**Background**

We build and service pre-hanging lines for door shops. At the head of each line two people lift every door off a stack by hand. We need a door loader: a machine that takes the top door off a stack, lays it on its own outfeed table and sends it lengthwise into the next machine.

**Goals**

- Doors 460 to 914 mm wide, 1,980 to 2,438 mm long and 35 to 45 mm thick, up to 57 kg. They may be flush, panelled or louvred, and must not be marked.
- Stacks up to 2,134 mm above the floor, on 140 mm pallets set down by fork truck, emptied to the last door.
- One door every 40 s.
- A held door stays held if power or air fails.
- The door leaves at a pass height of 940 mm, with one long edge on a fixed line.

**Constraints**

- Floor space 3.6 m along the door by 3.1 m across it, including everything that moves. Ceiling 3.5 m.
- Total mass under 1,100 kg.
- Supply: 460 V three-phase, 24 V DC, air at 5.5 to 6.9 bar. The line's own cabinet holds the controls.
- The loader guards its outfeed end and its rear. The installer guards the other two sides.
- Indoors, in sawdust.
- One fitter must be able to change bearings and other wearing parts on site with hand tools and catalogue spares.
- 30 machines a year, at no more than 30,000 dollars each for material, bought parts and shop work.

**Design reasoning**

**Where the stack stands, and what carries the door**

The floor space settles the first question. A stack in line with the table needs two door lengths, 4.9 m, and I have 3.6 m. So the stack stands beside the table, and the door moves sideways by 1,120 mm.

A column sliding through an overhead carriage would need about 2.1 m of stroke. Raised over a 2.13 m stack, it would stand more than 4 m high, and the ceiling is at 3.5 m. Instead, two masts straddle the door's ends and roll on side beams, with a boom climbing between them. The masts stop at 2,975 mm. The lift drive hangs beside the left one.

**Getting hold of one door**

Suction fails on louvres, so I grip the long edges. The front jaw moves 650 mm, which gives 380 to 1,030 mm between the pads. A rod cylinder of that stroke would be about 1.45 m long when extended, and the clamp frame is 1.15 m. A cable cylinder fits inside the frame.

Its 76 mm bore gives 2,240 N at 5.5 bar, after a tenth is lost in the seals. A 57 kg door weighs 559 N, so the two edges need a friction of 559/(2 × 2,240) = 0.125. Rubber on wood gives several times that. The pads press at 2,240/(2 × 300 × 22) = 0.17 MPa, which should not dent an edge. Pilot-operated check valves sit in the cylinder's own ports, so a burst hose or a dead supply leaves the grip on until the trapped air leaks away.

The rear jaw is the clamp frame itself, floating 75 mm on the boom. It must draw the door out from under the landed boom. I estimate 138 kg for boom and clamp. With friction of 0.3 on the skids, 0.5 between doors and 0.2 in the slides, that takes about 1,520 N. Two 50 mm cylinders pull 1,745 N. Two of 40 mm would pull 1,045 N and stall.

The jaws reach 30 mm below the door's top face, so with doors 35 mm thick they miss the next one by 5 mm, before wear and play. The boom lands on HDPE strips, which spare the faces.

**Lifting level, and knowing when it has landed**

An air cylinder under the boom would need twice the lift in height. I use a chain at each mast, both driven by one 25 mm shaft through the top beam. With a door, 195 kg hangs on the chains: 1,913 N × 34.6 mm = 66 N m. A 1.1 kW motor and a 20:1 worm give 90 N m at 315 mm/s. Under the keyway the shaft sees 16 × 66,000/(π × 21³) = 36 MPa. Its twist between the sprockets lowers the far end of the boom by about 1 mm.

The boom is two 60 × 40 × 3 tubes. The clamp and door put 672 N on each side, 613 mm from the lift chain: 412 N m, or 31 MPa if both tubes share it evenly, with about 5 mm of sag.

Stack height changes with every door, so the boom has to feel its landing. A photo eye slows it to 40 mm/s. An air clutch that pulls only upward runs free once the skids rest, and a sensor on the sprocket's teeth goes silent. On the way down only the boom's weight turns the worm; if a trial at 40 mm/s shows that it sticks, the worm needs a steeper lead. The spring-set brake sits on the load side of the clutch. It holds 20 N m where the load asks for 66/20 = 3.3.

**Keeping two masts square on two beams**

Portal, boom and door come to about 437 kg. One keyed shaft drives a chain along each beam, so neither side can run ahead. Starting at 0.5 m/s² with 2% rolling drag takes 304 N. A 0.37 kW motor with a 15:1 worm gives 700 N at 420 mm/s.

Guiding both sides would make the wheels fight every error in beam spacing. Only the left rail has a guide, a steel angle standing on its toes, whose ridge sheds sawdust. The right wheels are plain.

The wheels stand 67.5 mm outside the masts' centres, which puts 2,143 N × 67.5 mm = 145 N m into each mast and would push its foot out by 3 mm. A roller on the inner face of the right beam holds the gauge with about 110 N.

If a sensor fails, the portal meets an oil buffer. Half of 437 × 0.42² is 39 J, the motor adds 26 J at 1.5 times its rated pull, and the buffer takes 80 J. Stopping in 25 mm means 3.5 m/s². With the boom at the top that tips the portal with about 2.1 kN m, against 1.5 kN m from its weight on a 710 mm wheelbase. So a roller under each beam, 3 mm clear, catches it.

Each beam is a 50 × 150 × 4 tube under a 75 mm square rail. A rolled channel 160 mm deep weighs 18.8 kg/m against 12, and the mass limit favours the tube. Under 2,143 N at mid-span the lower tube alone bends 0.5 mm.

**Off the rollers, against the fence, out**

Five 60 mm rollers at 508 mm pitch carry the door at 940 mm. Two belts rise between them to 949 mm and push the door against a fence. Door and pop-up frame weigh 85 kg, or 834 N, and two 40 mm cylinders lift 1,240 N. The right mast stands in the door's way out, so a door leaves only while the portal is over the stack.

**Making thirty a year for the money**

Thirty a year pays for no moulds or patterns. Frames, masts, boom and guards are S235 tube and plate, sawn or laser-cut, drilled in jigs, welded and painted. Wheels and axles are turned from C45, and wear pads, slide blocks and jaw liners are milled from acetal.

I machine no welded frame. Adjustment replaces accuracy: shims behind the wear pads, slots for the slide rollers and the lift chains' anchors, and take-up slots at the idlers. Three gearboxes ride on their shafts with rubber-bushed torque arms, so nothing has to line up. The two long shafts are bought as keyed shafting. Screws that pass through one wall of a tube have their heads inside, where they cannot crush the section.

**Leads, assembly and service**

One cable carrier loops under the right beam and a second arches beside the right mast. The wiring comes together in one terminal box behind the table.

The table is levelled first, then come its own drives, the side frames and the masts. The boom goes down between the masts before the top beam closes them. The lift drive, chains, leads and guards follow. To change a wheel, the fitter takes off the roller under the beam, jacks the portal and removes the truck hood, which the axle bolts hold. Chains part at connecting links.

**Against the brief**

- Door widths: met. The jaws span 380 to 1,030 mm, for doors of 460 to 914 mm. Door lengths: missed at the longest. The longest door passes the lift chains with only 10 mm at each end, and there is no end guide to help a fork truck set the stack down that well centred. The masts must move apart and end guides must centre the stack; how far apart depends on how truly stacks arrive, and a longer boom sags more.
- No marks: to be tested. The strips' screws lie 3 mm under the rubbing face, so the strips are changed once 2 mm has worn away.
- Stack height: met. A carried door clears a full stack by about 90 mm. Last door: to be tested. On a door of 35 mm the jaws stay only 5 mm above the pallet, or 3 mm once the strips have worn by 2 mm, and a warped board could use that up. So could the front jaw's play, which lets an end dip by up to 470 × 0.2/19 = 4.9 mm (19 mm is half the flat between the guide tube's rounded corners), so the jaws must reach less deep.
- 40 s: to be tested. The bottom door needs about 34 s of motion at full speed, which leaves 6 s for ramps and slow approaches. Ramps at 0.5 m/s² take 4.2 s and the slow 60 mm over the stack 1.3 s more. That leaves 0.5 s for the slow landing on the table and the portal's creep, so moves must overlap or the lift must run faster.
- Holding a door without power or air: missed. The check valves and the spring-set brake are there for it, and leakage decides for how long the grip lasts. So a spring-set lock must hold the front jaw in place with at least 3,120 N, the cylinder's push at 6.9 bar with nothing lost in the seals, when the air goes. How much grip the lock's own play costs must be tested, as the rubber pads give very little.
- Pass height: met, 940 mm. Edge line: to be tested. A fixed fence sets it, but nothing presses the door to the fence once the belts have dropped. If it drifts, a sprung roller must hold it there.
- Floor space: met, 3.23 by 2.80 m of 3.6 by 3.1 m with every axis at its end stop. Height: met, 3.10 m of 3.5 m at the highest hose.
- Mass: to be tested. I estimate 920 kg.
- Supplies: met. The motors take 460 V, the valves and sensors 24 V DC, and the cylinder forces above are reckoned at 5.5 bar.
- Guards: missed. A fence closes the outfeed end and a screen the rear. If the screen ended at its posts, 0.8 m above the floor, anyone could crawl under it, so its lower part hangs down to 60 mm. A bar keeps the gap under the rear tube to 137 mm, where a hand still reaches the air shut-off; ISO 13857 takes a slot of over 180 mm as passing a whole body. At the left a body still passes the 265 mm between the screen's lower part and the rear leg. That corner belongs to the loader's rear, so the screen must run on to the loader's left end, and the installer's fence must meet it there. An arm passes the gap under the rear tube and the fence's slot for the door, so reach distances must be checked. The slot needs a shutter, interlocked so that the portal travels only while it is shut. The boom works over the stack while the slot is open, so its ends must be kept out of an arm's reach from there. The fence is 1,524 mm high and the portal passes under 0.25 m behind it, so an arm reaches over: it must be built higher.
- Sawdust: to be tested. The table rollers' flange bearings are sealed. The wheels' bearings are ordered as 6204-2RS and the track rollers as NATR12-PP, both with seals.
- Service with hand tools: to be tested on the first machine. Catalogue spares: missed in part. Bearings, chains and belts are catalogue items, but the wheels, acetal pads, rubber jaw pads and skid strips are our own parts and must be kept in stock. Track wheels are sold ready-made, so the trucks must be altered to take them. Will the buyer accept our own kit of pads and strips?
- Cost: not costed. Parts and hours must be priced against the 30,000 dollars before release. Plain stock, unmachined weldments, bought keyed shafting and shaft-mounted worm drives serve it.

One more spot to watch: the clamp's leads pass the table's front rail by an estimated 13 mm when the boom is low over the stack. They must be tied in closer to the valves.

The model that follows has none of these changes yet. To be done next:

1. Holding, guards, jaw reach and the clamp's leads: draw, then test. Release waits for all four.
2. Door lengths: measure real stacks, redraw, and check floor space and mass again. Release waits for this too.
3. Spares: ask the buyer, then redraw. Release waits for this too.
4. Cost: price parts and hours. Release waits for this too.

design.py (build123d, millimetres) builds the pieces and their assembly, and ends with product, the parts list, where each made piece names the folder of its shop programs. Its other words: bodies: what moves as one, the first standing still; joins: how the copies of a body hold; joints: a tree, each at 0 in the pose drawn; couples: gears, screws, belts and cables; followers: pushed along until they touch; cables: drawn only; order: each copy with the way it comes from, and how far; show: about six seconds of the product at work; stands: false if it is held, hung or bolted down; mounted: what a wall, door or bench holds; slings: cloth or cord fast to two bodies; carries: the load of its use; yearly: how many are made in a year; spec: the ratings, loads, sizes and flows of such a product; drives: what moves each axis; tools: tool points with their payload. Part 1 of 5:

FILE: design.py
"""Door loader: a portal on two side beams takes the top door off a stack by its edges and lays it on a roller table."""

import functools
import math

from build123d import *

# x runs along the door, y from the stack to the table. Tubes are (width, height, wall); pairs are (from, to).

# ---- Standard holes and fasteners
CLEAR = {4: 4.5, 5: 5.5, 6: 6.6, 8: 9, 10: 11, 12: 13.5}
PITCH = {4: 0.7, 5: 0.8, 6: 1, 8: 1.25, 10: 1.5, 12: 1.75}
TAP_DRILL = {4: 3.3, 5: 4.2, 6: 5, 8: 6.8, 10: 8.5, 12: 10.2}
ACCESS = {6: 11, 8: 14, 10: 17.5}  # passes a socket screw's head
HEXAGON = {6: (10, 4, 5.2), 8: (13, 5.3, 6.8), 10: (16, 6.4, 8.4), 12: (18, 7.5, 10.8)}  # flats, head, nut
SOCKET = {4: (7, 3), 5: (8.5, 4), 6: (10, 5), 8: (13, 6), 10: (16, 8)}  # head, key
BUTTON = {6: (10.5, 3.3, 4), 8: (14, 4.4, 5)}  # head, height, key
WASHER = {5: (10, 1, 5.3), 8: (16, 1.6, 8.4), 10: (20, 2, 10.5), 12: (24, 2.5, 13)}  # outside, thickness, bore
KEY = {17: (5, 5, 3), 25: (8, 7, 4)}  # DIN 6885 by shaft: width, height, depth of the seat
SINK, SINK_DEEP = 15, 3  # a countersink for M4, and how far the head lies under the rubbing face
VENT = 7  # lets air out of a tube that is welded shut

# ---- Side frames
RAIL, RAIL_TOP, RAIL_IN = (75, 75, 4), 835, 1305
RAIL_OUT, RAIL_UNDER = RAIL_IN + RAIL[0], RAIL_TOP - RAIL[1]
RAIL_X = RAIL_IN + RAIL[0] / 2
FRONT, REAR = -1620, 760
TRACK = (25, 3)  # an angle on its toes on the left rail guides the portal; the right wheels run on the flat
TRACK_RIDGE = RAIL_TOP + sum(TRACK) / math.sqrt(2)
BEAM = (50, 150, 4)
BEAM_IN, BEAM_UNDER, BEAM_FRONT = RAIL_OUT - BEAM[0], RAIL_UNDER - BEAM[1], FRONT + RAIL[0]
LEG_Y = (FRONT + RAIL[0] / 2, 540)
FOOT, FLOOR_PLATE, ANCHOR_HOLE = (150, 110), 10, 14
BRACE, BRACE_TOP = (40, 40, 3), 312
BRACE_X = BEAM_IN + BRACE[0] / 2
TIE, TIE_Z, TIE_Y, REAR_TUBE_Y = (50, 50, 6), 728, 315, 700
TIE_PLATE, TIE_BOLTS = (120, 60, 12), 86
TIE_END = BEAM_IN - TIE_PLATE[2]

# ---- Table
TABLE_LENGTH, TABLE_IN, TABLE_RAIL, TABLE_RAIL_Z = 2154, 450, 6, (727, 852)
TABLE_OUT = TABLE_IN + TABLE_RAIL
TABLE_LEG, TABLE_LEG_X, TABLE_LEG_TOP = (50, 50, 3), 1030, 810
END_TUBE, STRETCHER_Z = (50, 100, 3), 352
SOLE_X, SOLE_Y, SOLE_NOTCH = (930, 1370), (-545, 545), (1255, 475)
JACKS, SOLE_ANCHORS = [(975, -345), (1085, 400)], [(1150, -470), (1150, 470)]
VALVE_CHANNEL, VALVE_CHANNEL_X = (200, 50, 5), -200
SHELF, SHELF_TOP = (160, 40, 5), 721
ROLLER_X, ROLLER_Z, ROLLER_D = [508 * k for k in range(-2, 3)], 910, 60
ROLLER_TUBE, ROLLER_Y = (50, 3), (-410, 360)
STUB_PLUG, STUB_COLLAR, STUB_END = 20, 3, 440
BRACKET, BRACKET_Z, BRACKET_BOLT_Z, BRACKET_CHAMFER = (104, 8), (815, 937), 835, 18
BRACKET_IN = TABLE_IN - BRACKET[1]
SMALL_BEARING = dict(bore=17, bolts=63.5, long=81, wide=56, flange=9.5, deep=18, over=25.5, ring=25, screw=6)  # SBLF203
LARGE_BEARING = dict(bore=25, bolts=99, long=124, wide=70, flange=13.5, deep=27, over=35.5, ring=34, screw=10)  # 205 insert in an inch-series housing
BELT_TOP, BELT_HIGH, GROOVE_DEEP, GROOVE_ANGLE = 10, 6, 8, 38  # Z section V-belt
PULLEY_D, PULLEY_HUB, PULLEY_LONG, PULLEY_GROOVES = 54, (36, 18), 50, (27, 41)
PULLEY_Y = ROLLER_Y[1] + STUB_COLLAR
FEED_X, FEED_Z = 800, 610
FENCE_Y, FENCE_X, FENCE_Z, FENCE_THICK = 481, (650, 1077), (900, 985), 6
FENCE_POST_X, FENCE_POST_Z, FENCE_BOLT_Z = (700, 930), (760, 935), (780, 830)
FENCE_EYE = (815, 962)
GUIDE, GUIDE_X, GUIDE_Z, GUIDE_FACE, GUIDE_CHAMFER = (140, 38), 805, (95, 925), -710, 3
GUIDE_ROD, GUIDE_ROD_SPAN, GUIDE_ROD_Z, GUIDE_SINK = 22, 84, (STRETCHER_Z, 795), (20, 12)
GUIDE_BACK = GUIDE_FACE + GUIDE[1]
AIR_Y, AIR_Z, AIR_STRAPS, AIR_STRAP = 497, 655, (-765, -655), (25, 10)
FILTER_X, REGULATOR_X, OILER_X, AIR_ENDS = -833, -708, -600, (-985, -450)

# ---- Pop-up cross feed
POP_STROKE, POP_Y = 25, (-320, 350)
POP_CYLINDER, POP_PLATE, POP_BOLTS = (120, 54, 69), (118, 44, 12), 90
ARM, ARM_X, ARM_UNDER, ARM_Y = (40, 100, 3), 240, 812, (-400, 370)
ARM_IN, ARM_OUT = ARM_X - ARM[0] / 2, ARM_X + ARM[0] / 2
POP_TUBE = (40, 40, 3)
CROSS_TOP, CROSS_BELT_X, CROSS_Y, CROSS_IDLER_Y, CROSS_DRIVE_X = 924, 308, 270, -365, 122
CROSS_PULLEY_D, CROSS_PULLEY_HUB, CROSS_PULLEY_LONG, CROSS_GROOVE, CROSS_IDLER = 160, (40, 14), 30, 22, (60, 16)
CROSS_Z, CROSS_IDLER_Z = CROSS_TOP - CROSS_PULLEY_D / 2, CROSS_TOP - CROSS_IDLER[0] / 2
CROSS_HUB_X = CROSS_BELT_X - CROSS_GROOVE
BED, BED_Y, BED_BOLTS, BED_BOLT_Z = (60, 30), (-325, 175), (-270, -75, 120), 896

# ---- Portal
TRAVEL, LIFT = (-1150, 30), (-850, 1350)  # from end stop to end stop
AT_STACK, AT_TABLE, AT_TOP = -1120, 0, 1270  # where the sensors stop it
MAST, MAST_IN, MAST_Z = (50, 100, 4), 1250, (40, 2975)
MAST_OUT, MAST_X = MAST_IN + MAST[0], MAST_IN + MAST[0] / 2
GUSSET_THICK, GUSSET_TOP, GUSSET_SHOULDER, GUSSET_PEAK = 8, 1925, 985, 60
TRUCK_HALF, TRUCK_Z, HOOD, HOOD_END = 425, (845, 950), (75, 100, 6), 6
HOOD_IN = MAST_OUT + GUSSET_THICK
WHEEL_D, WHEEL_Y, WHEEL_GAP, WHEEL_BORE = 90, 355, 5, 40
WHEEL_Z, WHEEL_X, WHEEL_WIDE = RAIL_TOP + WHEEL_D / 2, HOOD_IN + WHEEL_GAP, HOOD[0] - HOOD[2] - 2 * WHEEL_GAP
VEE_D, VEE_RELIEF = 80, (4, 0.7)  # the left wheels bear on the flanks of the track, clear of its ridge and of its stitch welds
TRACK_NOTCH = 5  # in the left truck ends, over the ridge
WHEEL_BEARING, BEARING_GRIP = (20, 47, 14), 0.02  # 6204-2RS, tight in the wheel
AXLE_D, AXLE_SPACER = 19.99, (26, 2.9, 4.7)  # g6: the inner rings slide on, and have 0.6 of end play between two spacers
TOP_BEAM, TOP_BEAM_END, LIFT_SHAFT_Z = (100, 100, 4), 1165, 2895
CHEEK, CHEEK_X, CHEEK_BOLTS = 6, (1095, 1296), 60
TRACK_ROLLER, ROLLER_PLAY = (12, 32, 15), 0.05  # NATR12
ROLLER_SET = 4  # on the slides each stands in a slot, and is set against the mast once the boom is on
BOSS, SPACER = (25, 28), (20, 3.5)
HOLD_PLAY, HOLD_SPACER = 3, 12  # the rollers under the beams bear only if the portal tips
HOLD_Z = BEAM_UNDER - TRACK_ROLLER[1] / 2 - HOLD_PLAY

# ---- Chains: ANSI 40 on 17 teeth
CHAIN_PITCH, CHAIN_ROLLER, CHAIN_WIDE, CHAIN_HIGH, TEETH, TOOTH_WIDE = 12.7, 7.9, 16, 12, 17, 7.2
SPROCKET_R = CHAIN_PITCH / 2 / math.sin(math.pi / TEETH)
SPROCKET_HUB, IDLER_RING = (50, 22), (-7, 13)
TRAVEL_LINKS, LIFT_LINKS = 238, 462
TRAVEL_SPAN, LIFT_SPAN = [(links - TEETH) * CHAIN_PITCH / 2 for links in (TRAVEL_LINKS, LIFT_LINKS)]
TRAVEL_SHAFT_Y, TRAVEL_Z, TRAVEL_DRIVE_X = 115, 660, 1150
CHAIN_STAND = 14  # from the face that carries an anchor to the middle of its chain, whose pins pass with 6 to spare
TRAVEL_CHAIN_X, TRAVEL_IDLER_Y = MAST_OUT + CHAIN_STAND, TRAVEL_SHAFT_Y - TRAVEL_SPAN
LIFT_CHAIN_X, LIFT_IDLER_Z = MAST_IN - IDLER_RING[1], LIFT_SHAFT_Z - LIFT_SPAN
# An idler's bolt is clamped in a slot that takes up two links; a new chain holds it short of the slot's middle
IDLER_BUSH, TAKE_UP, NEW_CHAIN = (36, 53), (13, 14), 5
# Both ends of a chain are pinned to the tongue of its anchor by connecting links; slots in the slides level the boom
ANCHOR, ANCHOR_TONGUE, ANCHOR_SCREWS, ANCHOR_SET = (50, 50, 24), (16, 6), 30, 10
ANCHOR_PINS, CHAIN_PIN = 3 * CHAIN_PITCH, 4
STRIKER, STRIKER_Y = 25, (-75, 50)  # a square bar meets the front buffer on the right mast, and trips the travel sensors on the left
# A roller under the right striker runs on the inner face of the beam, and keeps the masts from spreading
SIDE_ROLLER = (BEAM_IN - TRACK_ROLLER[1] / 2 - MAST_OUT - STRIKER / 2, STRIKER_Y[0] + TRACK_ROLLER[1] / 2)
SHAFT_D, SHAFT_HOLE, DRIVE_PLATE = 25, 34, 8
BEARING_PLATE = (96, 12)  # tapped for a flange bearing on its diagonal
HANGER_X = VALVE_CHANNEL_X + VALVE_CHANNEL[0] / 2

# ---- Worm gearmotors: centre distance, half length, half width, bolt circle, screw, flange; motor diameter and length
GEARS = {
    "Travel": dict(centres=50, half=60, wide=46, circle=85, screw=8, flange=80, motor=(140, 265), bore=25, key=0, ratio=15, kw=0.37),
    "Lift": dict(centres=63, half=72, wide=56, circle=95, screw=8, flange=95, motor=(160, 250), bore=25, key=-90, ratio=20, kw=1.1),
    "Cross": dict(centres=40, half=50, wide=39, circle=75, screw=6, flange=70, motor=(120, 190), bore=17, key=0, ratio=50, kw=0.18),
    "Feed": dict(centres=40, half=50, wide=39, circle=75, screw=6, flange=70, motor=(140, 215), bore=17, key=0, ratio=10, kw=0.37),
}
MODULE_D, BRAKE_LONG, CLUTCH_LONG = 150, 90, 110
COLLAR, COLLAR_WALL = 12, 11  # of a hollow output, with the set screw that locks key and shaft
# The travel, lift and cross gearboxes ride on their shafts. An arm with a rubber bush keeps each from turning, so nothing has to line up
BUSH, BUSH_GRIP, TORQUE_EYE = (32, 20, 24), 0.08, 25  # outside, length, length of the sleeve
TORQUE_LUG, TORQUE_LUG_HOLE, TORQUE_BLOCK, TORQUE_Z = (55, 40, 12), 35, (80, 30, 40), 2785
BUSH_STAND = (BUSH[2] - DRIVE_PLATE) / 2
TRAVEL_EYE, CROSS_EYE = (TIE_Y - TIE[0] / 2 - TORQUE_LUG_HOLE, TIE_Z), (POP_Y[1], ARM_UNDER + POP_TUBE[1] + TORQUE_LUG_HOLE)
LIFT_DRIVE_X = -(MAST_OUT + TORQUE_BLOCK[2] + BUSH_STAND + DRIVE_PLATE + GEARS["Lift"]["wide"])

# ---- Boom
SLIDE, SLIDE_THICK, SLIDE_BEND, SLIDE_Z, SLIDE_REACH = (220, 380), 6, 8, 1197, 75
SLIDE_WEB = LIFT_CHAIN_X - CHAIN_STAND
SLIDE_IN = SLIDE_WEB - SLIDE_THICK
SLIDE_ROLLER_Y, SLIDE_ROLLER_Z, SLIDE_SPACER = MAST[1] / 2 + TRACK_ROLLER[1] / 2 + ROLLER_PLAY, 160, 38
PAD_SHIM, PAD_PLAY = 4, 1  # the wear pads go in last, on shims of 0 to 8 that are picked to suit the welded boom
WEAR_PAD, WEAR_PAD_Z, WEAR_SCREWS = (40, 50, MAST_IN - SLIDE_WEB - PAD_SHIM - PAD_PLAY), 140, 26
LIFT_STOP, STOP_PAD = (30, 45, 20), (40, 18, 12)  # the wear pads land on rubber at each end of the lift
LIFT_STOPS = [SLIDE_Z + end + s * (WEAR_PAD_Z + WEAR_PAD[1] / 2 + STOP_PAD[2] + LIFT_STOP[0] / 2) for s, end in zip((-1, 1), LIFT)]
BOOM, BOOM_Y, BOOM_UNDER = (60, 40, 3), 80, 1085
BOOM_TOP = BOOM_UNDER + BOOM[1]
SKID_X, SKID_THICK, SKID_Y, SKID_NOSE, SKID_UNDER, STRIP = 700, 15, (-560, 450), (120, 18), 1013, (20, 10)
STRIP_SCREWS = (-500, -200, 100, 400)
SADDLE_X, SADDLE_THICK = (605, 685), 10
SADDLE_TOP = BOOM_TOP + SADDLE_THICK
BLOCK, BLOCK_X, BLOCK_Y, BLOCK_SCREW_X, BLOCK_SCREWS = (56, 40, 50), 617, 85, 660, 20
BLOCK_PLAY = (1.5, 0.4)  # beside and on each face of a rolled angle, whose leg may be 0.75 over (EN 10056-2)

# ---- Clamp frame, which is the rear jaw, and the front jaw
REAR_JAW, FRONT_JAW = (0, 75), (-650, 0)
FRAME_HALF, FRAME_Y, FRAME_Z, FRAME_BAR = 590, (-610, 521), (1007, 1082), 10
POST, POST_Y = 40, (-260, 310)
ANGLE, ANGLE_X, ANGLE_UNDER = (50, 75, 8), FRAME_HALF - FRAME_BAR, 1156
SHORT_X, SHORT_Z, SHORT_D, SHORT_LONG, SHORT_NOSE = 620, 1217, 55, 160, (30, 24)
SHORT_BORE, SHORT_ROD, ROD_THREAD = 50, 16, (12, 29)  # enough to draw a door out from under the landed boom
SHORT_Y, LUG_Y, LUG_THICK = -62, 50, 12
GUIDE_TUBE, GUIDE_TUBE_Z = (50, 50, 3), 1045  # cold-sized to 0.3, EN 10305-5
PLUG, PLUG_THICK, PLUG_SCREWS = 46, 12, 22  # butts on the end of the tube, with room for a fillet that the liners pass
SLEEVE, SLEEVE_Y, SLEEVE_SEAT = (70, 70, 5), (45, 195), (62, 6)  # the liners' seats are milled, clear of the tube's seam
LINER_LONG, LINER_FLANGE, LINER_PLAY, LINER_SCREWS = 25, 5, 0.2, (13, 24)
JAW_Y, JAW_THICK, JAW_HALF, JAW_Z, JAW_YOKE = 79, 8, 470, (973, 1005), (90, 1066)
JAW_GUSSET, JAW_STOP = (105, 86, 8), (36, 30, 10)
PAD, PAD_X, PAD_Z = (300, 22, 6), 315, 988
LIP = (50, 30, 5)  # an angle stiffens the rear jaw and meets the door 20 before the stroke ends
LIP_Y = FRAME_Y[1] - LIP[0]
CYLINDER_X, CYLINDER_Z, CYLINDER_BORE, CYLINDER_D, BARREL = 60, 1205, 76, 84, 710
CYLINDER_Y, CYLINDER_HALF = sum(FRAME_Y) / 2, (FRAME_Y[1] - FRAME_Y[0]) / 2
SHEAVE_R, SHEAVE_Y, ROPE = 65, CYLINDER_HALF - 50, 5
HEAD, HEAD_BOLT_X, HEAD_BOLT_Z = (100, 40), 45, (-35, 35)
PISTON_Y, PISTON_LONG = CYLINDER_Y + sum(FRONT_JAW) / 2, 50
CYLINDER_POST, CYLINDER_POST_TOP = (30, 108), 1265
CLEVIS, CLEVIS_Y, CLEVIS_WALL, CLEVIS_TAIL, CLEVIS_Z = (50, 76), 218, (10, 15), 125, (-13, 7)
STUD, SWAGE = (-25, 19), (9, 35)  # each rope ends in an M8 stud, which two nuts pull up and lock
PORT, GAUGE_PORT = (13.7, 1.41, 10), (10.2, 0.94, 7)  # 1/4 and 1/8 NPT: diameter, pitch, length
CHECK, CHECK_PORTS = (26, 42), (12, 33)  # side and height of a check valve; where its pressure switch and its pilot hose sit
VALVE_SHELF = (240, 100, 6)

# ---- Guards
MESH_PITCH, WIRE, SIGN = 50.8, 3, (120, 2)
SCREEN, SCREEN_X, SCREEN_Y, SCREEN_TOP, SCREEN_SIGN = (50, 50, 2), 1140, 760, 2195, (840, 1205)
SCREEN_FOOT = (50, 50, 4)
SCREEN_FOOT_TOP = TIE_Z + TIE[1] / 2 + SCREEN[1]
GUARD, GUARD_X, GUARD_TOP, GUARD_FOOT = (40, 40, 2), 1570, 1524, (100, 6)
# The screen's lower part hangs behind its rail, clear of the leads under the terminal box; over its bar a hand reaches the air shut-off
LOW_SCREEN_Y, LOW_SCREEN_Z, SCREEN_HANGER_X, SCREEN_BAR_Z = SCREEN_Y + (SCREEN[0] + GUARD[0]) / 2, (80, 485), (-1090, 510), 560
GUARD_POST_Y, GUARD_STUB_Y, GUARD_LOW_Z, SILL_Z, LINTEL_Z = (-1680, -1025, 790), -290, 50, 860, 1085
GUARD_SIGNS, RETURN_X = [(-355, 1238), (-1360, 1228)], 1190
WING_X, WING_Y, WING_UNDER = 1333, FRONT - TIE_PLATE[2] + GUARD[0] / 2, RAIL_TOP + 5
WING_STRAP, WING_STRAP_Z, WING_TOE, WING_PLATE_Z = 8, (712, 895), (1250, 35), 772
WING_ANGLE = math.degrees(math.atan2(GUARD_POST_Y[0] - WING_Y, GUARD_X - WING_X))
# The wing's lower frame is built plumb and joined to the corner post, outside the ends of a 2438 stack
FLOOR_BAR, FLOOR_BAR_Z, FLOOR_BAR_ANGLE, FLOOR_BAR_LONG = (40, 25, 2), 32, -6, 265
STRUT, STRUT_CAP, STRUT_TOP = (40, 40, 2), (45, 6), 734
IDLE_X, IDLE_Y, IDLE_LUG = 1625, (-905, 525), 6

# ---- Cable carriers, switches and boxes
CARRIER, CARRIER_WALL, CARRIER_PITCH, CARRIER_TAB, CARRIER_SCREWS = (60, 35), 4, 42, 60, 20
CARRIER_PLATE = 6
LOOP_R, LOOP_Y, LOOP_ENDS = 107, -810, (-30, -160)
LOOP_Z = BRACE_TOP + CARRIER_PLATE + CARRIER[1] / 2 + LOOP_R
# The lift carrier bends in one plane, which is turned so that its fixed leg stands outside the ends of a 2438 door. Points are (along it, z).
ARCH_AT, ARCH_TURN, ARCH_WIDE, ARCH_MOVING, ARCH_FIXED = (1177, -56), 24, 50, (0, 1175), (-210, 1355)
ARCH = [(0, 1290), (15, 1420), (55, 1545), (100, 1670), (150, 1795), (170, 1920), (125, 2025), (35, 2050), (-85, 1970), (-185, 1815), (-210, 1620)]
BUFFER_X, BUFFER_Z, BUFFER_LUG_Y, BUFFER_LUG, BUFFER_STROKE = 1315, 742, -1400, 10, 25
BUFFER_SHUT = TRAVEL[0] + STRIKER_Y[0] - BUFFER_LUG_Y
RAIL_LUG, RAIL_LUG_Y, RAIL_BUFFER_Z = (59, 45), TRAVEL[1] + TRUCK_HALF + BUFFER_SHUT, RAIL_TOP + 25  # a second buffer meets the truck at the table end
SENSOR, SENSOR_GAP = (12, 70), 3
SLOW, CREEP, COAST = 200, 5, 20  # how far the portal runs on from a slow and a stop sensor, and the boom from the top sensor
TRAVEL_SENSORS = [at + edge - s * run for s, at, edge in ((1, AT_TABLE, STRIKER_Y[1]), (-1, AT_STACK, STRIKER_Y[0])) for run in (CREEP, SLOW)[::s]]
LIFT_SENSORS = [(0, 1990), (0, SLIDE_Z + ANCHOR[0] / 2 + AT_TOP - COAST)]  # middle and top; the left chain anchor trips them
TOOTH_TIP = SPROCKET_R + 3
COUNTER, COUNTER_GAP, COUNTER_TAB, COUNTER_TAB_Z = (8, 50), 0.8, (22, 24, 6), 2822  # the link counter looks up at the tips of the left sprocket's teeth
DOOR_EYE = (660, 1095)  # looks down through the right saddle, and sees the top door 60 before the skids land
SWITCH_PIVOT, SWITCH_TIP, SWITCH_ROLLER, SWITCH_SCREWS = (0, 25), (-52, 99), 18, 28
OVERRUN = 6  # from the top stop to the top switch; the edge of the slide's flange then holds the lever over
END_SWITCH, TOP_SWITCH = (-1498, 640), (1327, -45, SLIDE_Z + SLIDE[1] / 2 + AT_TOP + OVERRUN + SWITCH_ROLLER / 2 - SWITCH_TIP[1])
TABLE_SWITCH = (MAST[1] / 2 + TRAVEL[1] - BUFFER_STROKE + SWITCH_ROLLER / 2 - SWITCH_TIP[0], 790)  # on the left rail; the mast presses it
DOG_X, DOG_Z, DOG_THICK = (1270, 1290), (728, 900), 8  # presses the end switch for as long as the buffer is pressed, and passes 11 from it
CLIP, CLIP_WALL, CLIP_SCREWS = (44, 20, 12), 3, 60  # the window of a cable clip, and its length
MAST_CLIPS, TOP_CLIPS, LEFT_CLIPS, RIGHT_CLIPS, CLIP_Z = (2100, 2440), (-1000, -480, 150, 850), (-850, -350, 520), (-1150, -650, -150), 716
FRAME_EARTH_X, PORTAL_EARTH, TABLE_EARTH, POP_EARTH = 480, (1325, -45), (330, 750), 340
VALVE_SCREWS, SPLITTER_SCREWS, STATION_SCREWS = 36, 130, 190
POP_VALVE, CLUTCH_VALVE_X, TOP_SPLITTER_X = (VALVE_CHANNEL_X, 0), -1020, -760
CLAMP_VALVE_X, CLAMP_VALVE_Y = (-15, 135), 575
CLAMP_SPLITTER_X = (90, 270)  # behind the rear jaw: one for the coils, one for the sensors
TRUNK_Y = 640  # their leads hang close behind them, and pass the table's front rail when the boom is low over the stack
LOW_SPLITTER, STATION = (-600, 665), (-1430, 685)
BOX_X, BOX, BOX_BOLTS, GLANDS, GLAND_PITCH = 800, (500, 120, 210), 300, 18, 26
BOX_Y, BOX_UNDER = REAR_TUBE_Y + TIE[0] / 2, 543


# ================================================================ Features that the pieces share
# Points in a sketch across X are (y, z), across Y (x, z), across Z (x, y).

X, Y, Z = Vector(1, 0, 0), Vector(0, 1, 0), Vector(0, 0, 1)
WAY = {"X": X, "Y": Y, "Z": Z}
SIDES, CUT, FAR = (-1, 1), Mode.SUBTRACT, 3100


def across(axis, at):
    return {"X": Plane.YZ.offset(at), "Y": Plane.XZ.offset(-at), "Z": Plane.XY.offset(at)}[axis]


def about(middle, size):
    return middle - size / 2, middle + size / 2


def pull(sketch, axis, span, mode=Mode.ADD):
    extrude(sketch.sketch, amount=span[1] - span[0], dir=WAY[axis], mode=mode)


def tube(axis, section, span, centre=(0, 0)):
    wide, high, wall = section
    with BuildSketch(across(axis, span[0])) as sketch:
        with Locations(centre):
            RectangleRounded(wide, high, 2 * wall)
            RectangleRounded(wide - 2 * wall, high - 2 * wall, wall, mode=CUT)
    pull(sketch, axis, span)


def prism(axis, outline, span, mode=Mode.ADD, corner=0):
    with BuildSketch(across(axis, span[0])) as sketch:
        Polygon(*outline, align=None)
        if corner:
            fillet(sketch.vertices(), corner)
    pull(sketch, axis, span, mode)


def slab(axis, us, vs, span, mode=Mode.ADD, corner=0):
    prism(axis, [(us[0], vs[0]), (us[1], vs[0]), (us[1], vs[1]), (us[0], vs[1])], span, mode, corner)


def rounds(axis, d, span, points=((0, 0),), mode=Mode.ADD):
    with BuildSketch(across(axis, span[0])) as sketch:
        with Locations(*points):
            Circle(d / 2)
    pull(sketch, axis, span, mode)


def hexagons(axis, flats, span, points=((0, 0),), mode=Mode.ADD):
    with BuildSketch(across(axis, span[0])) as sketch:
        with Locations(*points):
            RegularPolygon(flats / 2, 6, major_radius=False)
    pull(sketch, axis, span, mode)


def holes(axis, d, points=((0, 0),), span=(-FAR, FAR)):
    rounds(axis, d, span, points, CUT)


def slots(axis, d, travel, points, angle=0):
    with BuildSketch(across(axis, -FAR)) as sketch:
        with Locations(*points):
            SlotCenterToCenter(travel, d, rotation=angle)
    pull(sketch, axis, (-FAR, FAR), CUT)


def reached(axis, d, points, side):
    """For screws whose heads lie inside a tube, so that they can't crush it: they pass the wall on that side, and go in through the other."""
    holes(axis, CLEAR[d], points, sorted((0, side * FAR)))
    holes(axis, ACCESS[d], points, sorted((0, -side * FAR)))


def tapped(axis, d, points, face, deep):
    """Blind threads from the face at that coordinate; deep is negative if they run against the axis."""
    holes(axis, d, points, sorted((face, face + deep)))
    holes(axis, TAP_DRILL[d], points, sorted((face, face + deep + math.copysign(3 * PITCH[d], deep))))


def countersinks(points, thick):
    """For ISO 10642 M4, from the underside of a strip whose top lies on z = 0."""
    with Locations(*points):
        with Locations(Plane.XY.offset(-thick).reverse()):
            CounterSinkHole(CLEAR[4] / 2, SINK / 2, thick + 1, counter_sink_angle=90)


def turned(profile, mode=Mode.ADD):
    """A closed outline of (radius, z), turned about Z."""
    with BuildSketch(Plane.XZ) as sketch:
        Polygon(*profile, align=None)
    revolve(sketch.sketch, Axis.Z, mode=mode)


def pair(u, v, du=0, dv=0):
    return [(u - du / 2, v - dv / 2), (u + du / 2, v + dv / 2)]


def four(u, v, du, dv):
    return [(u + a * du / 2, v + b * dv / 2) for a in SIDES for b in SIDES]


def key_seat(shaft, z, long):
    wide, _, deep = KEY[shaft]
    with BuildSketch(across("X", shaft / 2 - deep)) as sketch:
        with Locations((0, z)):
            SlotOverall(long, wide, rotation=90)
    pull(sketch, "X", (0, deep), CUT)


def key_top(shaft):
    return shaft / 2 + KEY[shaft][1] - KEY[shaft][2]


def keyway_top(shaft):
    return key_top(shaft) + 0.3


def keyed_bore(shaft, angle=0):
    holes("Z", shaft)
    with BuildSketch(across("Z", -200)) as sketch:
        with PolarLocations(keyway_top(shaft) / 2, 1, angle):
            Rectangle(keyway_top(shaft), KEY[shaft][0])
    pull(sketch, "Z", (-200, 200), CUT)


def groove(d, z):
    """The outline of a V-belt's groove in a rim of diameter d."""
    root = BELT_TOP / 2 - GROOVE_DEEP * math.tan(math.radians(GROOVE_ANGLE / 2))
    return [(d / 2, z - BELT_TOP / 2), (d / 2 - GROOVE_DEEP, z - root), (d / 2 - GROOVE_DEEP, z + root), (d / 2, z + BELT_TOP / 2)]


def gear_holes(name):
    side = GEARS[name]["circle"] / math.sqrt(2)
    return four(0, 0, side, side)


def reducer_face(axis, name, u, v):
    holes(axis, GEARS[name]["bore"] + 25, [(u, v)])
    holes(axis, CLEAR[GEARS[name]["screw"]], [(u + a, v + b) for a, b in gear_holes(name)])


def torque_arm(name, outline, eye):
    with BuildPart() as part:
        prism("X", outline, (0, DRIVE_PLATE), corner=8)
        reducer_face("X", name, 0, 0)
        holes("X", BUSH[0], [eye])
    return part.part


def plain_tube(axis, section, span, vent=None):
    with BuildPart() as part:
        tube(axis, section, span)
        if vent:
            spot = (0, span[0] + 40) if axis == "Z" or (axis, vent) == ("Y", "Z") else (span[0] + 40, 0)
            holes(vent, VENT, [spot], (0, FAR) if vent == "Y" else (-FAR, 0))
    return part.part


def round_tube(d, wall, span):
    with BuildPart() as part:
        rounds("Z", d, span)
        holes("Z", d - 2 * wall)
    return part.part


def channel(section, span, up):
    wide, high, wall = section
    half = wide / 2
    prism("Y", [(-half, 0), (half, 0), (half, up * high), (half - wall, up * high), (half - wall, up * wall), (wall - half, up * wall),
                (wall - half, up * high), (-half, up * high)], span)


# ================================================================ Side frames

def make_rail():
    with BuildPart() as part:
        tube("Y", RAIL, (FRONT, REAR))
        holes("X", 4, pair(TABLE_SWITCH[0], TABLE_SWITCH[1] - RAIL_TOP + RAIL[1] / 2, SWITCH_SCREWS), (0, FAR))
    return part.part


def make_track():
    leg, wall = TRACK
    with BuildPart() as part:
        prism("Y", [(0, 0), (leg, 0), (leg, wall), (wall, wall), (wall, leg), (0, leg)], (FRONT, REAR))
    return part.part


def beam(out):
    tube("Y", BEAM, (BEAM_FRONT, REAR), (0, BEAM_UNDER + BEAM[1] / 2))
    holes("X", SHAFT_HOLE, [(TRAVEL_SHAFT_Y, TRAVEL_Z)])
    holes("X", IDLER_BUSH[0], [(TRAVEL_IDLER_Y - NEW_CHAIN, TRAVEL_Z)])
    reached("X", 10, pair(TIE_Y, TIE_Z, TIE_BOLTS) + pair(REAR_TUBE_Y, TIE_Z, TIE_BOLTS), -out)


def make_left_beam():
    with BuildPart() as part:
        beam(-1)
        holes("X", SENSOR[0], [(y, BUFFER_Z) for y in TRAVEL_SENSORS])
        holes("X", 4, pair(*LOW_SPLITTER, SPLITTER_SCREWS) + pair(*STATION, STATION_SCREWS), (-FAR, 0))
        holes("X", 4, [p for y in LEFT_CLIPS for p in pair(y, CLIP_Z, dv=CLIP_SCREWS)], (-FAR, 0))
    return part.part


def make_right_beam():
    with BuildPart() as part:
        beam(1)
        holes("X", 4, pair(*END_SWITCH, SWITCH_SCREWS), (-FAR, 0))
        holes("X", 4, [p for y in RIGHT_CLIPS for p in pair(y, CLIP_Z, dv=CLIP_SCREWS)], (0, FAR))
    return part.part


def make_idler_bush():
    with BuildPart() as part:
        rounds("Z", IDLER_BUSH[0], (0, IDLER_BUSH[1]))
        with BuildSketch() as slot:
            SlotCenterToCenter(TAKE_UP[1], TAKE_UP[0])
        pull(slot, "Z", (0, IDLER_BUSH[1]), CUT)
    return part.part


def make_front_leg():
    return plain_tube("Z", RAIL, (FLOOR_PLATE, RAIL_UNDER), "Y")


def make_rear_leg():
    return plain_tube("Z", RAIL, (FLOOR_PLATE, BEAM_UNDER))


def make_foot_plate():
    with BuildPart() as part:
        slab("Z", (-50, FOOT[0] - 50), about(0, FOOT[1]), (0, FLOOR_PLATE), corner=5)
        holes("Z", ANCHOR_HOLE, [(FOOT[0] - 75, 0)])
    return part.part


def make_side_brace():
    return plain_tube("Y", BRACE, (BEAM_FRONT, LEG_Y[1] - RAIL[0] / 2), "Z")


def make_buffer_lug():
    with BuildPart() as part:
        slab("Y", (BUFFER_X - 14, BEAM_IN), (BUFFER_Z - 26, RAIL_UNDER), (0, BUFFER_LUG))
        holes("Y", CLEAR[10], [(BUFFER_X, BUFFER_Z)])
    return part.part


def make_rail_lug():
    with BuildPart() as part:
        slab("Y", about(0, RAIL_LUG[0]), (RAIL_TOP, RAIL_TOP + RAIL_LUG[1]), (0, BUFFER_LUG), corner=3)
        holes("Y", CLEAR[10], [(0, RAIL_BUFFER_Z)])
    return part.part


def make_bearing_plate():
    (side, thick), step = BEARING_PLATE, LARGE_BEARING["bolts"] / math.sqrt(2)
    with BuildPart() as part:
        slab("Z", about(0, side), about(0, side), (0, thick), corner=6)
        holes("Z", SHAFT_HOLE)
        holes("Z", 10, pair(0, 0, step, step))
    return part.part


def make_carrier_seat():
    with BuildPart() as part:
        slab("Z", about(0, CARRIER[0]), about(0, CARRIER_TAB), (0, CARRIER_PLATE), corner=3)
        holes("Z", 5, pair(0, 0, CARRIER_SCREWS))
    return part.part


def make_rear_tube():
    with BuildPart() as part:
        tube("X", TIE, (-TIE_END, TIE_END))
        holes("Z", 6, pair(0, 0, 2 * SCREEN_X), (0, FAR))
        holes("Y", 6, pair(BOX_X, 0, BOX_BOLTS), (0, FAR))
        holes("Z", 6, [(FRAME_EARTH_X, 0)], (-FAR, 0))
    return part.part


def make_tie_tube():
    with BuildPart() as part:
        tube("X", TIE, (TABLE_LEG_X + END_TUBE[0] / 2, TIE_END))
        holes("Z", 6, [(SCREEN_X, 0)], (0, FAR))
    return part.part


def make_tie_plate():
    with BuildPart() as part:
        slab("Z", about(0, TIE_PLATE[0]), about(0, TIE_PLATE[1]), (0, TIE_PLATE[2]), corner=5)
        holes("Z", 10, pair(0, 0, TIE_BOLTS))
    return part.part


# ================================================================ Table

def table_rail():
    slab("Y", about(0, TABLE_LENGTH), TABLE_RAIL_Z, (0, TABLE_RAIL), corner=2)
    holes("Y", CLEAR[8], [p for x in ROLLER_X for p in pair(x, BRACKET_BOLT_Z, SMALL_BEARING["bolts"])])


def make_front_rail():
    with BuildPart() as part:
        table_rail()
    return part.part


def make_back_rail():
    with BuildPart() as part:
        table_rail()
        holes("Y", CLEAR[8], [(s * x, z) for s in SIDES for x in FENCE_POST_X for z in FENCE_BOLT_Z])
        holes("Y", 6, [TABLE_EARTH])
    return part.part


def make_table_leg():
    return plain_tube("Z", TABLE_LEG, (FLOOR_PLATE, TABLE_LEG_TOP))


def make_end_tube():
    return plain_tube("Y", END_TUBE, about(0, 2 * (TABLE_IN - TABLE_LEG[1])), "Z")


def make_stretcher():
    return plain_tube("X", BRACE, about(0, 2 * TABLE_LEG_X - TABLE_LEG[0]), "Z")


def make_sole_plate():
    (x0, x1), (y0, y1), (nx, ny) = SOLE_X, SOLE_Y, SOLE_NOTCH
    with BuildPart() as part:
        prism("Z", [(x0, y0), (x1, y0), (x1, ny), (nx, ny), (nx, y1), (x0, y1)], (0, FLOOR_PLATE), corner=5)
        holes("Z", 10, JACKS)
        holes("Z", ANCHOR_HOLE, SOLE_ANCHORS)
    return part.part


def make_valve_channel():
    with BuildPart() as part:
        channel(VALVE_CHANNEL, (-TABLE_OUT, TABLE_OUT), -1)
        holes("Z", 4, pair(0, POP_VALVE[1], dv=VALVE_SCREWS))
    return part.part


def make_cylinder_shelf():
    with BuildPart() as part:
        channel(SHELF, (-TABLE_IN, TABLE_IN), 1)
        holes("Z", CLEAR[8], [p for y in POP_Y for p in pair(0, y, POP_BOLTS)])
    return part.part


def make_shaft_hanger():
    with BuildPart() as part:
        slab("X", about(0, 140), (-40, 55), (0, DRIVE_PLATE), corner=8)
        holes("X", SHAFT_HOLE)
        holes("X", CLEAR[10], pair(0, 0, LARGE_BEARING["bolts"]))
    return part.part


def make_travel_torque_arm():
    y, z, rim = TRAVEL_EYE[0] - TRAVEL_SHAFT_Y, TRAVEL_EYE[1] - TRAVEL_Z, TORQUE_EYE
    return torque_arm("Travel", [(-55, -55), (55, -55), (55, 10), (y + rim, z - rim), (y + rim, z + rim), (y - rim, z + rim), (-55, 55)], (y, z))


def make_torque_lug():
    long, wide, thick = TORQUE_LUG
    with BuildPart() as part:
        slab("Z", (-TORQUE_LUG_HOLE, long - TORQUE_LUG_HOLE), about(0, wide), (-thick, 0), corner=3)
        holes("Z", 12)
    return part.part


def make_feed_drive_plate():
    with BuildPart() as part:
        slab("Y", about(0, 110), (-55, TABLE_LEG_TOP - FEED_Z), (0, DRIVE_PLATE), corner=8)
        reducer_face("Y", "Feed", 0, 0)
    return part.part


def make_air_strap():
    with BuildPart() as part:
        slab("Y", about(0, AIR_STRAP[0]), (-15, 120), (0, AIR_STRAP[1]), corner=2)
        holes("Y", CLEAR[5])
    return part.part


def guide_rod(root):
    with BuildPart() as part:
        rounds("Z", GUIDE_ROD, (0, -GUIDE_BACK - root))
        tapped("Z", 8, [(0, 0)], -GUIDE_BACK - root, -24)
    return part.part


def make_upper_guide_rod():
    return guide_rod(TABLE_OUT)


def make_lower_guide_rod():
    return guide_rod(TABLE_IN)


GUIDE_HOLES = [(z, s * GUIDE_ROD_SPAN / 2) for z in GUIDE_ROD_Z for s in SIDES]


def make_stack_guide():
    """The grain runs along X; the stack bears on the top face."""
    with BuildPart() as part:
        slab("Z", GUIDE_Z, about(0, GUIDE[0]), (0, GUIDE[1]))
        chamfer(part.faces().sort_by(Axis.Z)[-1].edges(), GUIDE_CHAMFER)
        holes("Z", CLEAR[8], GUIDE_HOLES)
        holes("Z", GUIDE_SINK[0], GUIDE_HOLES, (GUIDE[1] - GUIDE_SINK[1], FAR))
    return part.part


def make_roller_bracket():
    half, (low, top), cut = BRACKET[0] / 2, BRACKET_Z, BRACKET_CHAMFER
    with BuildPart() as part:
        prism("Y", [(-half, low), (half, low), (half, top - cut - 8), (half - cut, top), (cut - half, top), (-half, top - cut - 8)], about(0, BRACKET[1]),
              corner=4)
        holes("Y", 8, pair(0, BRACKET_BOLT_Z, SMALL_BEARING["bolts"]))
        holes("Y", CLEAR[6], pair(0, ROLLER_Z, SMALL_BEARING["bolts"]))
    return part.part


def make_roller_tube():
    return round_tube(*ROLLER_TUBE, ROLLER_Y)


def stub_profile(long):
    plug, collar, journal = ROLLER_TUBE[0] / 2 - ROLLER_TUBE[1] - 0.15, ROLLER_TUBE[0] / 2, SMALL_BEARING["bore"] / 2
    return [(plug - 1, -STUB_PLUG), (plug, 1 - STUB_PLUG), (plug, 0), (collar, 0), (collar, STUB_COLLAR), (journal, STUB_COLLAR), (journal, long - 1),
            (journal - 1, long)]


FRONT_STUB, REAR_STUB = stub_profile(STUB_END + ROLLER_Y[0]), stub_profile(STUB_END - ROLLER_Y[1])
PULLEY_KEY, SPROCKET_KEY, REDUCER_KEY = 25, 25, 70  # lengths
ROLLER_KEY_Z, CROSS_KEY_Z = PULLEY_LONG / 2, CROSS_PULLEY_LONG / 2


def solid_of(profile):
    turned([(0, profile[0][1]), *profile, (0, profile[-1][1])])


def make_front_stub():
    with BuildPart() as part:
        solid_of(FRONT_STUB)
    return part.part


def make_rear_stub():
    with BuildPart() as part:
        solid_of(REAR_STUB)
        key_seat(SMALL_BEARING["bore"], STUB_COLLAR + ROLLER_KEY_Z, PULLEY_KEY)
    return part.part


def pulley_profile(d, hub, long):
    return [(hub[0] / 2 - 0.5, 0), (hub[0] / 2, 0.5), (hub[0] / 2, hub[1]), (d / 2 - 0.5, hub[1]), (d / 2, hub[1] + 0.5), (d / 2, long - 0.5),
            (d / 2 - 0.5, long)]


def pulley(d, hub, long, grooves):
    with BuildPart() as part:
        solid_of(pulley_profile(d, hub, long))
        for z in grooves:
            turned(groove(d, z), CUT)
        keyed_bore(SMALL_BEARING["bore"])
        holes("X", 6, [(0, hub[1] / 2)], (-FAR, 0))
    return part.part


def make_roller_pulley():
    return pulley(PULLEY_D, PULLEY_HUB, PULLEY_LONG, PULLEY_GROOVES)


def make_door_fence():
    with BuildPart() as part:
        slab("Y", FENCE_X, FENCE_Z, about(0, FENCE_THICK), corner=8)
        holes("Y", SENSOR[0], [FENCE_EYE])
    return part.part


def make_fence_post():
    with BuildPart() as part:
        slab("Z", about(0, FENCE_Y - TABLE_OUT), (TABLE_OUT, FENCE_Y), FENCE_POST_Z)
        holes("Y", 8, [(0, z) for z in FENCE_BOLT_Z])
    return part.part


# ================================================================ Pop-up cross feed

def pop_arm(out):
    tube("Y", ARM, ARM_Y, (0, ARM_UNDER + ARM[1] / 2))
    holes("X", 25, [(CROSS_Y, CROSS_Z)])
    reached("X", 6, pair(CROSS_Y, CROSS_Z, SMALL_BEARING["bolts"]) + [(y, BED_BOLT_Z) for y in BED_BOLTS], out)


def make_left_pop_arm():
    with BuildPart() as part:
        pop_arm(-1)
    return part.part


def make_right_pop_arm():
    with BuildPart() as part:
        pop_arm(1)
        holes("Z", 6, [(0, POP_EARTH)], (0, ARM_UNDER + ARM[1] / 2))
    return part.part


def make_pop_tube():
    with BuildPart() as part:
        tube("X", POP_TUBE, (-ARM_IN, ARM_IN))
        reached("Z", 8, pair(0, 0, POP_BOLTS), -1)
    return part.part


def make_cross_torque_arm():
    """It reaches over the rear pop tube."""
    y, z, rim = CROSS_EYE[0] - CROSS_Y, CROSS_EYE[1] - CROSS_Z, TORQUE_EYE
    return torque_arm("Cross", [(-46, -46), (46, -46), (46, z - rim), (y + rim, z - rim), (y + rim, z + rim), (20, z + rim), (-46, 46)], (y, z))


def make_belt_bed():
    middle = sum(BED_Y) / 2
    with BuildPart() as part:
        slab("Y", (0, BED[0]), (CROSS_TOP - BELT_HIGH - 0.1 - BED[1], CROSS_TOP - BELT_HIGH - 0.1), (BED_Y[0] - middle, BED_Y[1] - middle))
        tapped("X", 6, [(y - middle, BED_BOLT_Z) for y in BED_BOLTS], 0, 24)
    return part.part


def make_cross_pulley():
    return pulley(CROSS_PULLEY_D, CROSS_PULLEY_HUB, CROSS_PULLEY_LONG, [CROSS_GROOVE])


# ================================================================ Shafts
# Each is one length of bar, which lies along Z with its keyway toward +X.
# The two line shafts are stock keyed shafting, whose one keyway times left against right. The lift shaft has a bearing on each side of each sprocket.

TRAVEL_KEY_X, LIFT_KEY_X = (x - SPROCKET_HUB[1] / 2 + 2 for x in (TRAVEL_CHAIN_X, LIFT_CHAIN_X))
TRAVEL_END, LIFT_END = (x + BEARING_PLATE[1] + LARGE_BEARING["over"] + 2.5 for x in (RAIL_OUT, MAST_OUT))
LINE_SHAFTS = {"Travel shaft": (-TRAVEL_END, TRAVEL_END), "Lift shaft": (LIFT_DRIVE_X - GEARS["Lift"]["wide"] - COLLAR, LIFT_END)}
DRIVE_KEY_X = {name: x + s * (GEARS[name]["wide"] + COLLAR - REDUCER_KEY / 2)  # under the collar's set screw
               for name, x, s in (("Travel", TRAVEL_DRIVE_X, -1), ("Lift", LIFT_DRIVE_X, -1), ("Cross", CROSS_DRIVE_X, 1))}
CROSS_SEATS = [(s * (CROSS_HUB_X + CROSS_KEY_Z), PULLEY_KEY) for s in SIDES] + [(DRIVE_KEY_X["Cross"], REDUCER_KEY)]  # middle, length


def make_cross_shaft():
    d = SMALL_BEARING["bore"]
    with BuildPart() as part:
        rounds("Z", d, about(0, 2 * (CROSS_HUB_X + CROSS_PULLEY_LONG + 2)))
        for z, long in CROSS_SEATS:
            key_seat(d, z, long)
    return part.part


def keyed_shafting(name):
    wide, _, deep = KEY[SHAFT_D]
    with BuildPart() as part:
        rounds("Z", SHAFT_D, LINE_SHAFTS[name])
        chamfer(part.edges().filter_by(GeomType.CIRCLE), 1)
        slab("Z", (SHAFT_D / 2 - deep, SHAFT_D), about(0, wide), (-FAR, FAR), CUT)
    return part.part


# ================================================================ Portal

def mast(out):
    """out: the way along X that the truck's side faces."""
    tube("Z", MAST, MAST_Z)
    holes("X", SHAFT_HOLE, [(0, LIFT_SHAFT_Z)])
    holes("Y", SPACER[0], pair(0, LIFT_SHAFT_Z, dv=CHEEK_BOLTS))
    holes("X", IDLER_BUSH[0], [(0, LIFT_IDLER_Z - NEW_CHAIN)])
    reached("X", 10, [(0, z) for z in LIFT_STOPS], -out)
    reached("X", 8, pair(0, TRAVEL_Z, ANCHOR_SCREWS), out)


def make_left_mast():
    with BuildPart() as part:
        mast(-1)
        holes("X", SENSOR[0], LIFT_SENSORS)
    return part.part


def make_right_mast():
    with BuildPart() as part:
        mast(1)
        holes("X", 4, [p for z in MAST_CLIPS for p in pair(0, z, CLIP_SCREWS)], (0, FAR))
    return part.part


def make_gusset():
    edge = [(TRUCK_HALF, TRUCK_Z[0]), (TRUCK_HALF, GUSSET_SHOULDER), (GUSSET_PEAK, GUSSET_TOP)]
    with BuildPart() as part:
        prism("X", edge + [(-y, z) for y, z in reversed(edge)], (0, GUSSET_THICK), corner=3)
        holes("X", CLEAR[12], pair(0, WHEEL_Z, 2 * WHEEL_Y))
    return part.part


def make_truck_hood():
    """An angle with its heel at the origin, on the truck's outer top edge. The axle bolts hold it, so it comes off to change a wheel."""
    wide, high, wall = HOOD
    with BuildPart() as part:
        prism("Y", [(0, 0), (-wide, 0), (-wide, -wall), (-wall, -wall), (-wall, -high), (0, -high)], about(0, 2 * (TRUCK_HALF - HOOD_END)))
        holes("X", CLEAR[12], pair(0, WHEEL_Z - TRUCK_Z[1], 2 * WHEEL_Y))
    return part.part


def make_truck_end():
    with BuildPart() as part:
        slab("Y", (0, HOOD[0]), TRUCK_Z, about(0, HOOD_END), corner=2)
    return part.part


def make_notched_truck_end():
    (low, top), middle, apex = TRUCK_Z, RAIL_X - HOOD_IN, TRACK_RIDGE + TRACK_NOTCH
    with BuildPart() as part:
        prism("Y", [(0, low), (middle - apex + low, low), (middle, apex), (middle + apex - low, low), (HOOD[0], low), (HOOD[0], top), (0, top)],
              about(0, HOOD_END), corner=2)
    return part.part


SEAT_R = (WHEEL_BEARING[1] - BEARING_GRIP) / 2
WHEEL_SEAT = [(SEAT_R + 0.5, 0), (SEAT_R, 0.5), (SEAT_R, WHEEL_BEARING[2]), (WHEEL_BORE / 2, WHEEL_BEARING[2])]
RIDGE_R, VEE_FOOT = WHEEL_Z - TRACK_RIDGE, (WHEEL_WIDE - VEE_RELIEF[0]) / 2
VEE_FLANK = [(VEE_D / 2, WHEEL_WIDE / 2 - VEE_D / 2 + RIDGE_R), (RIDGE_R + VEE_RELIEF[0] / 2, VEE_FOOT), (RIDGE_R - VEE_RELIEF[1], VEE_FOOT)]
AXLE_LONG, AXLE_THREAD = HOOD[0] - HOOD[2], 24
AXLE = [(AXLE_D / 2 - 1, -WHEEL_GAP), (AXLE_D / 2, 1 - WHEEL_GAP), (AXLE_D / 2, AXLE_LONG - WHEEL_GAP - 1), (AXLE_D / 2 - 1, AXLE_LONG - WHEEL_GAP)]


def other_end(profile):
    return [(r, WHEEL_WIDE - z) for r, z in profile]


def rim_edge(d):
    return [(d / 2 - 1, 0), (d / 2, 1)]

def wheel(tread):
    """tread: the outline of the rim's first half."""
    with BuildPart() as part:
        turned(tread + other_end(tread[::-1]) + other_end(WHEEL_SEAT) + WHEEL_SEAT[::-1])
    return part.part


def make_wheel():
    return wheel(rim_edge(WHEEL_D))


def make_vee_wheel():
    return wheel(rim_edge(VEE_D) + VEE_FLANK)


def make_axle():
    with BuildPart() as part:
        solid_of(AXLE)
        tapped("Z", 12, [(0, 0)], AXLE[0][1], AXLE_THREAD)
        tapped("Z", 12, [(0, 0)], AXLE[-1][1], -AXLE_THREAD)
    return part.part


def make_axle_spacer():
    return round_tube(*AXLE_SPACER[:2], (0, AXLE_SPACER[2]))


def make_boss():
    with BuildPart() as part:
        rounds("Z", BOSS[0], (0, BOSS[1]))
        holes("Z", 12)
    return part.part


def make_long_spacer():
    return round_tube(*SPACER, (0, SLIDE_SPACER))


def make_short_spacer():
    return round_tube(*SPACER, (0, HOLD_SPACER))


def make_mast_sleeve():
    """Keeps a cheek bolt from crushing the mast."""
    return round_tube(*SPACER, about(0, MAST[1]))


def make_lift_stop():
    with BuildPart() as part:
        slab("Z", about(0, LIFT_STOP[0]), about(0, LIFT_STOP[1]), (0, LIFT_STOP[2]))
        holes("Z", 10)
    return part.part


def make_stop_pad():
    with BuildPart() as part:
        slab("Z", about(0, STOP_PAD[0]), about(0, STOP_PAD[1]), (0, STOP_PAD[2]), corner=2)
    return part.part


def make_striker():
    with BuildPart() as part:
        slab("Y", about(0, STRIKER), about(0, STRIKER), STRIKER_Y)
        holes("Z", 12, [SIDE_ROLLER])
    return part.part


def make_top_beam():
    with BuildPart() as part:
        tube("X", TOP_BEAM, (-TOP_BEAM_END, TOP_BEAM_END))
        holes("Z", 4, pair(CLUTCH_VALVE_X, 0, VALVE_SCREWS) + pair(TOP_SPLITTER_X, 0, SPLITTER_SCREWS), (0, FAR))
        holes("Y", 4, [p for x in TOP_CLIPS for p in pair(x, 0, dv=CLIP_SCREWS)], (0, FAR))
    return part.part


def make_cheek_plate():
    with BuildPart() as part:
        slab("Y", CHEEK_X, about(0, TOP_BEAM[1] - 4), about(0, CHEEK), corner=4)
        holes("Y", CLEAR[12], pair(MAST_X, 0, dv=CHEEK_BOLTS))
    return part.part


def make_torque_arm():
    low, rim = TORQUE_Z - LIFT_SHAFT_Z, TORQUE_EYE
    return torque_arm("Lift", [(-rim, low - rim), (rim, low - rim), (58, 0), (48, 55), (-48, 55), (-58, 0)], (0, low))


def make_torque_block():
    long, high, thick = TORQUE_BLOCK
    with BuildPart() as part:
        slab("Z", about(0, long), about(0, high), (-thick, 0))
        tapped("Z", 12, [(0, 0)], 0, -22)
    return part.part


def make_counter_tab():
    long, wide, thick = COUNTER_TAB
    root = LIFT_CHAIN_X - MAST_IN
    with BuildPart() as part:
        slab("Z", (root, root + long), about(0, wide), (0, thick), corner=2)
        holes("Z", COUNTER[0])
    return part.part


ANCHOR_HOLES, TONGUE_Y = pair(0, SPROCKET_R, ANCHOR_SCREWS), (-CHAIN_HIGH / 2, ANCHOR_TONGUE[0] - CHAIN_HIGH / 2)


def make_chain_anchor():
    """The chain runs along X over the origin, and the foot stands between its two runs."""
    long, wide, high = ANCHOR
    with BuildPart() as part:
        slab("Z", about(0, long), (TONGUE_Y[1], TONGUE_Y[0] + wide), (0, high))
        slab("Z", about(0, long), TONGUE_Y, about(CHAIN_STAND, ANCHOR_TONGUE[1]))
        holes("Z", CHAIN_PIN + 0.1, pair(0, 0, ANCHOR_PINS))
        holes("Z", 8, ANCHOR_HOLES)
    return part.part


def make_loop_bracket():
    outer, end = BRACE_X + CARRIER[0] / 2, LOOP_ENDS[1] - CARRIER_TAB
    with BuildPart() as part:
        prism("Z", [(MAST_OUT, 40), (MAST_OUT, -40), (outer - CARRIER[0], end), (outer, end), (outer, LOOP_ENDS[1]), (MAST_OUT + 25, 40)], (0, CARRIER_PLATE),
              corner=3)
        holes("Z", 5, pair(BRACE_X, end + CARRIER_TAB / 2, CARRIER_SCREWS))
        holes("Z", 6, [PORTAL_EARTH])
    return part.part
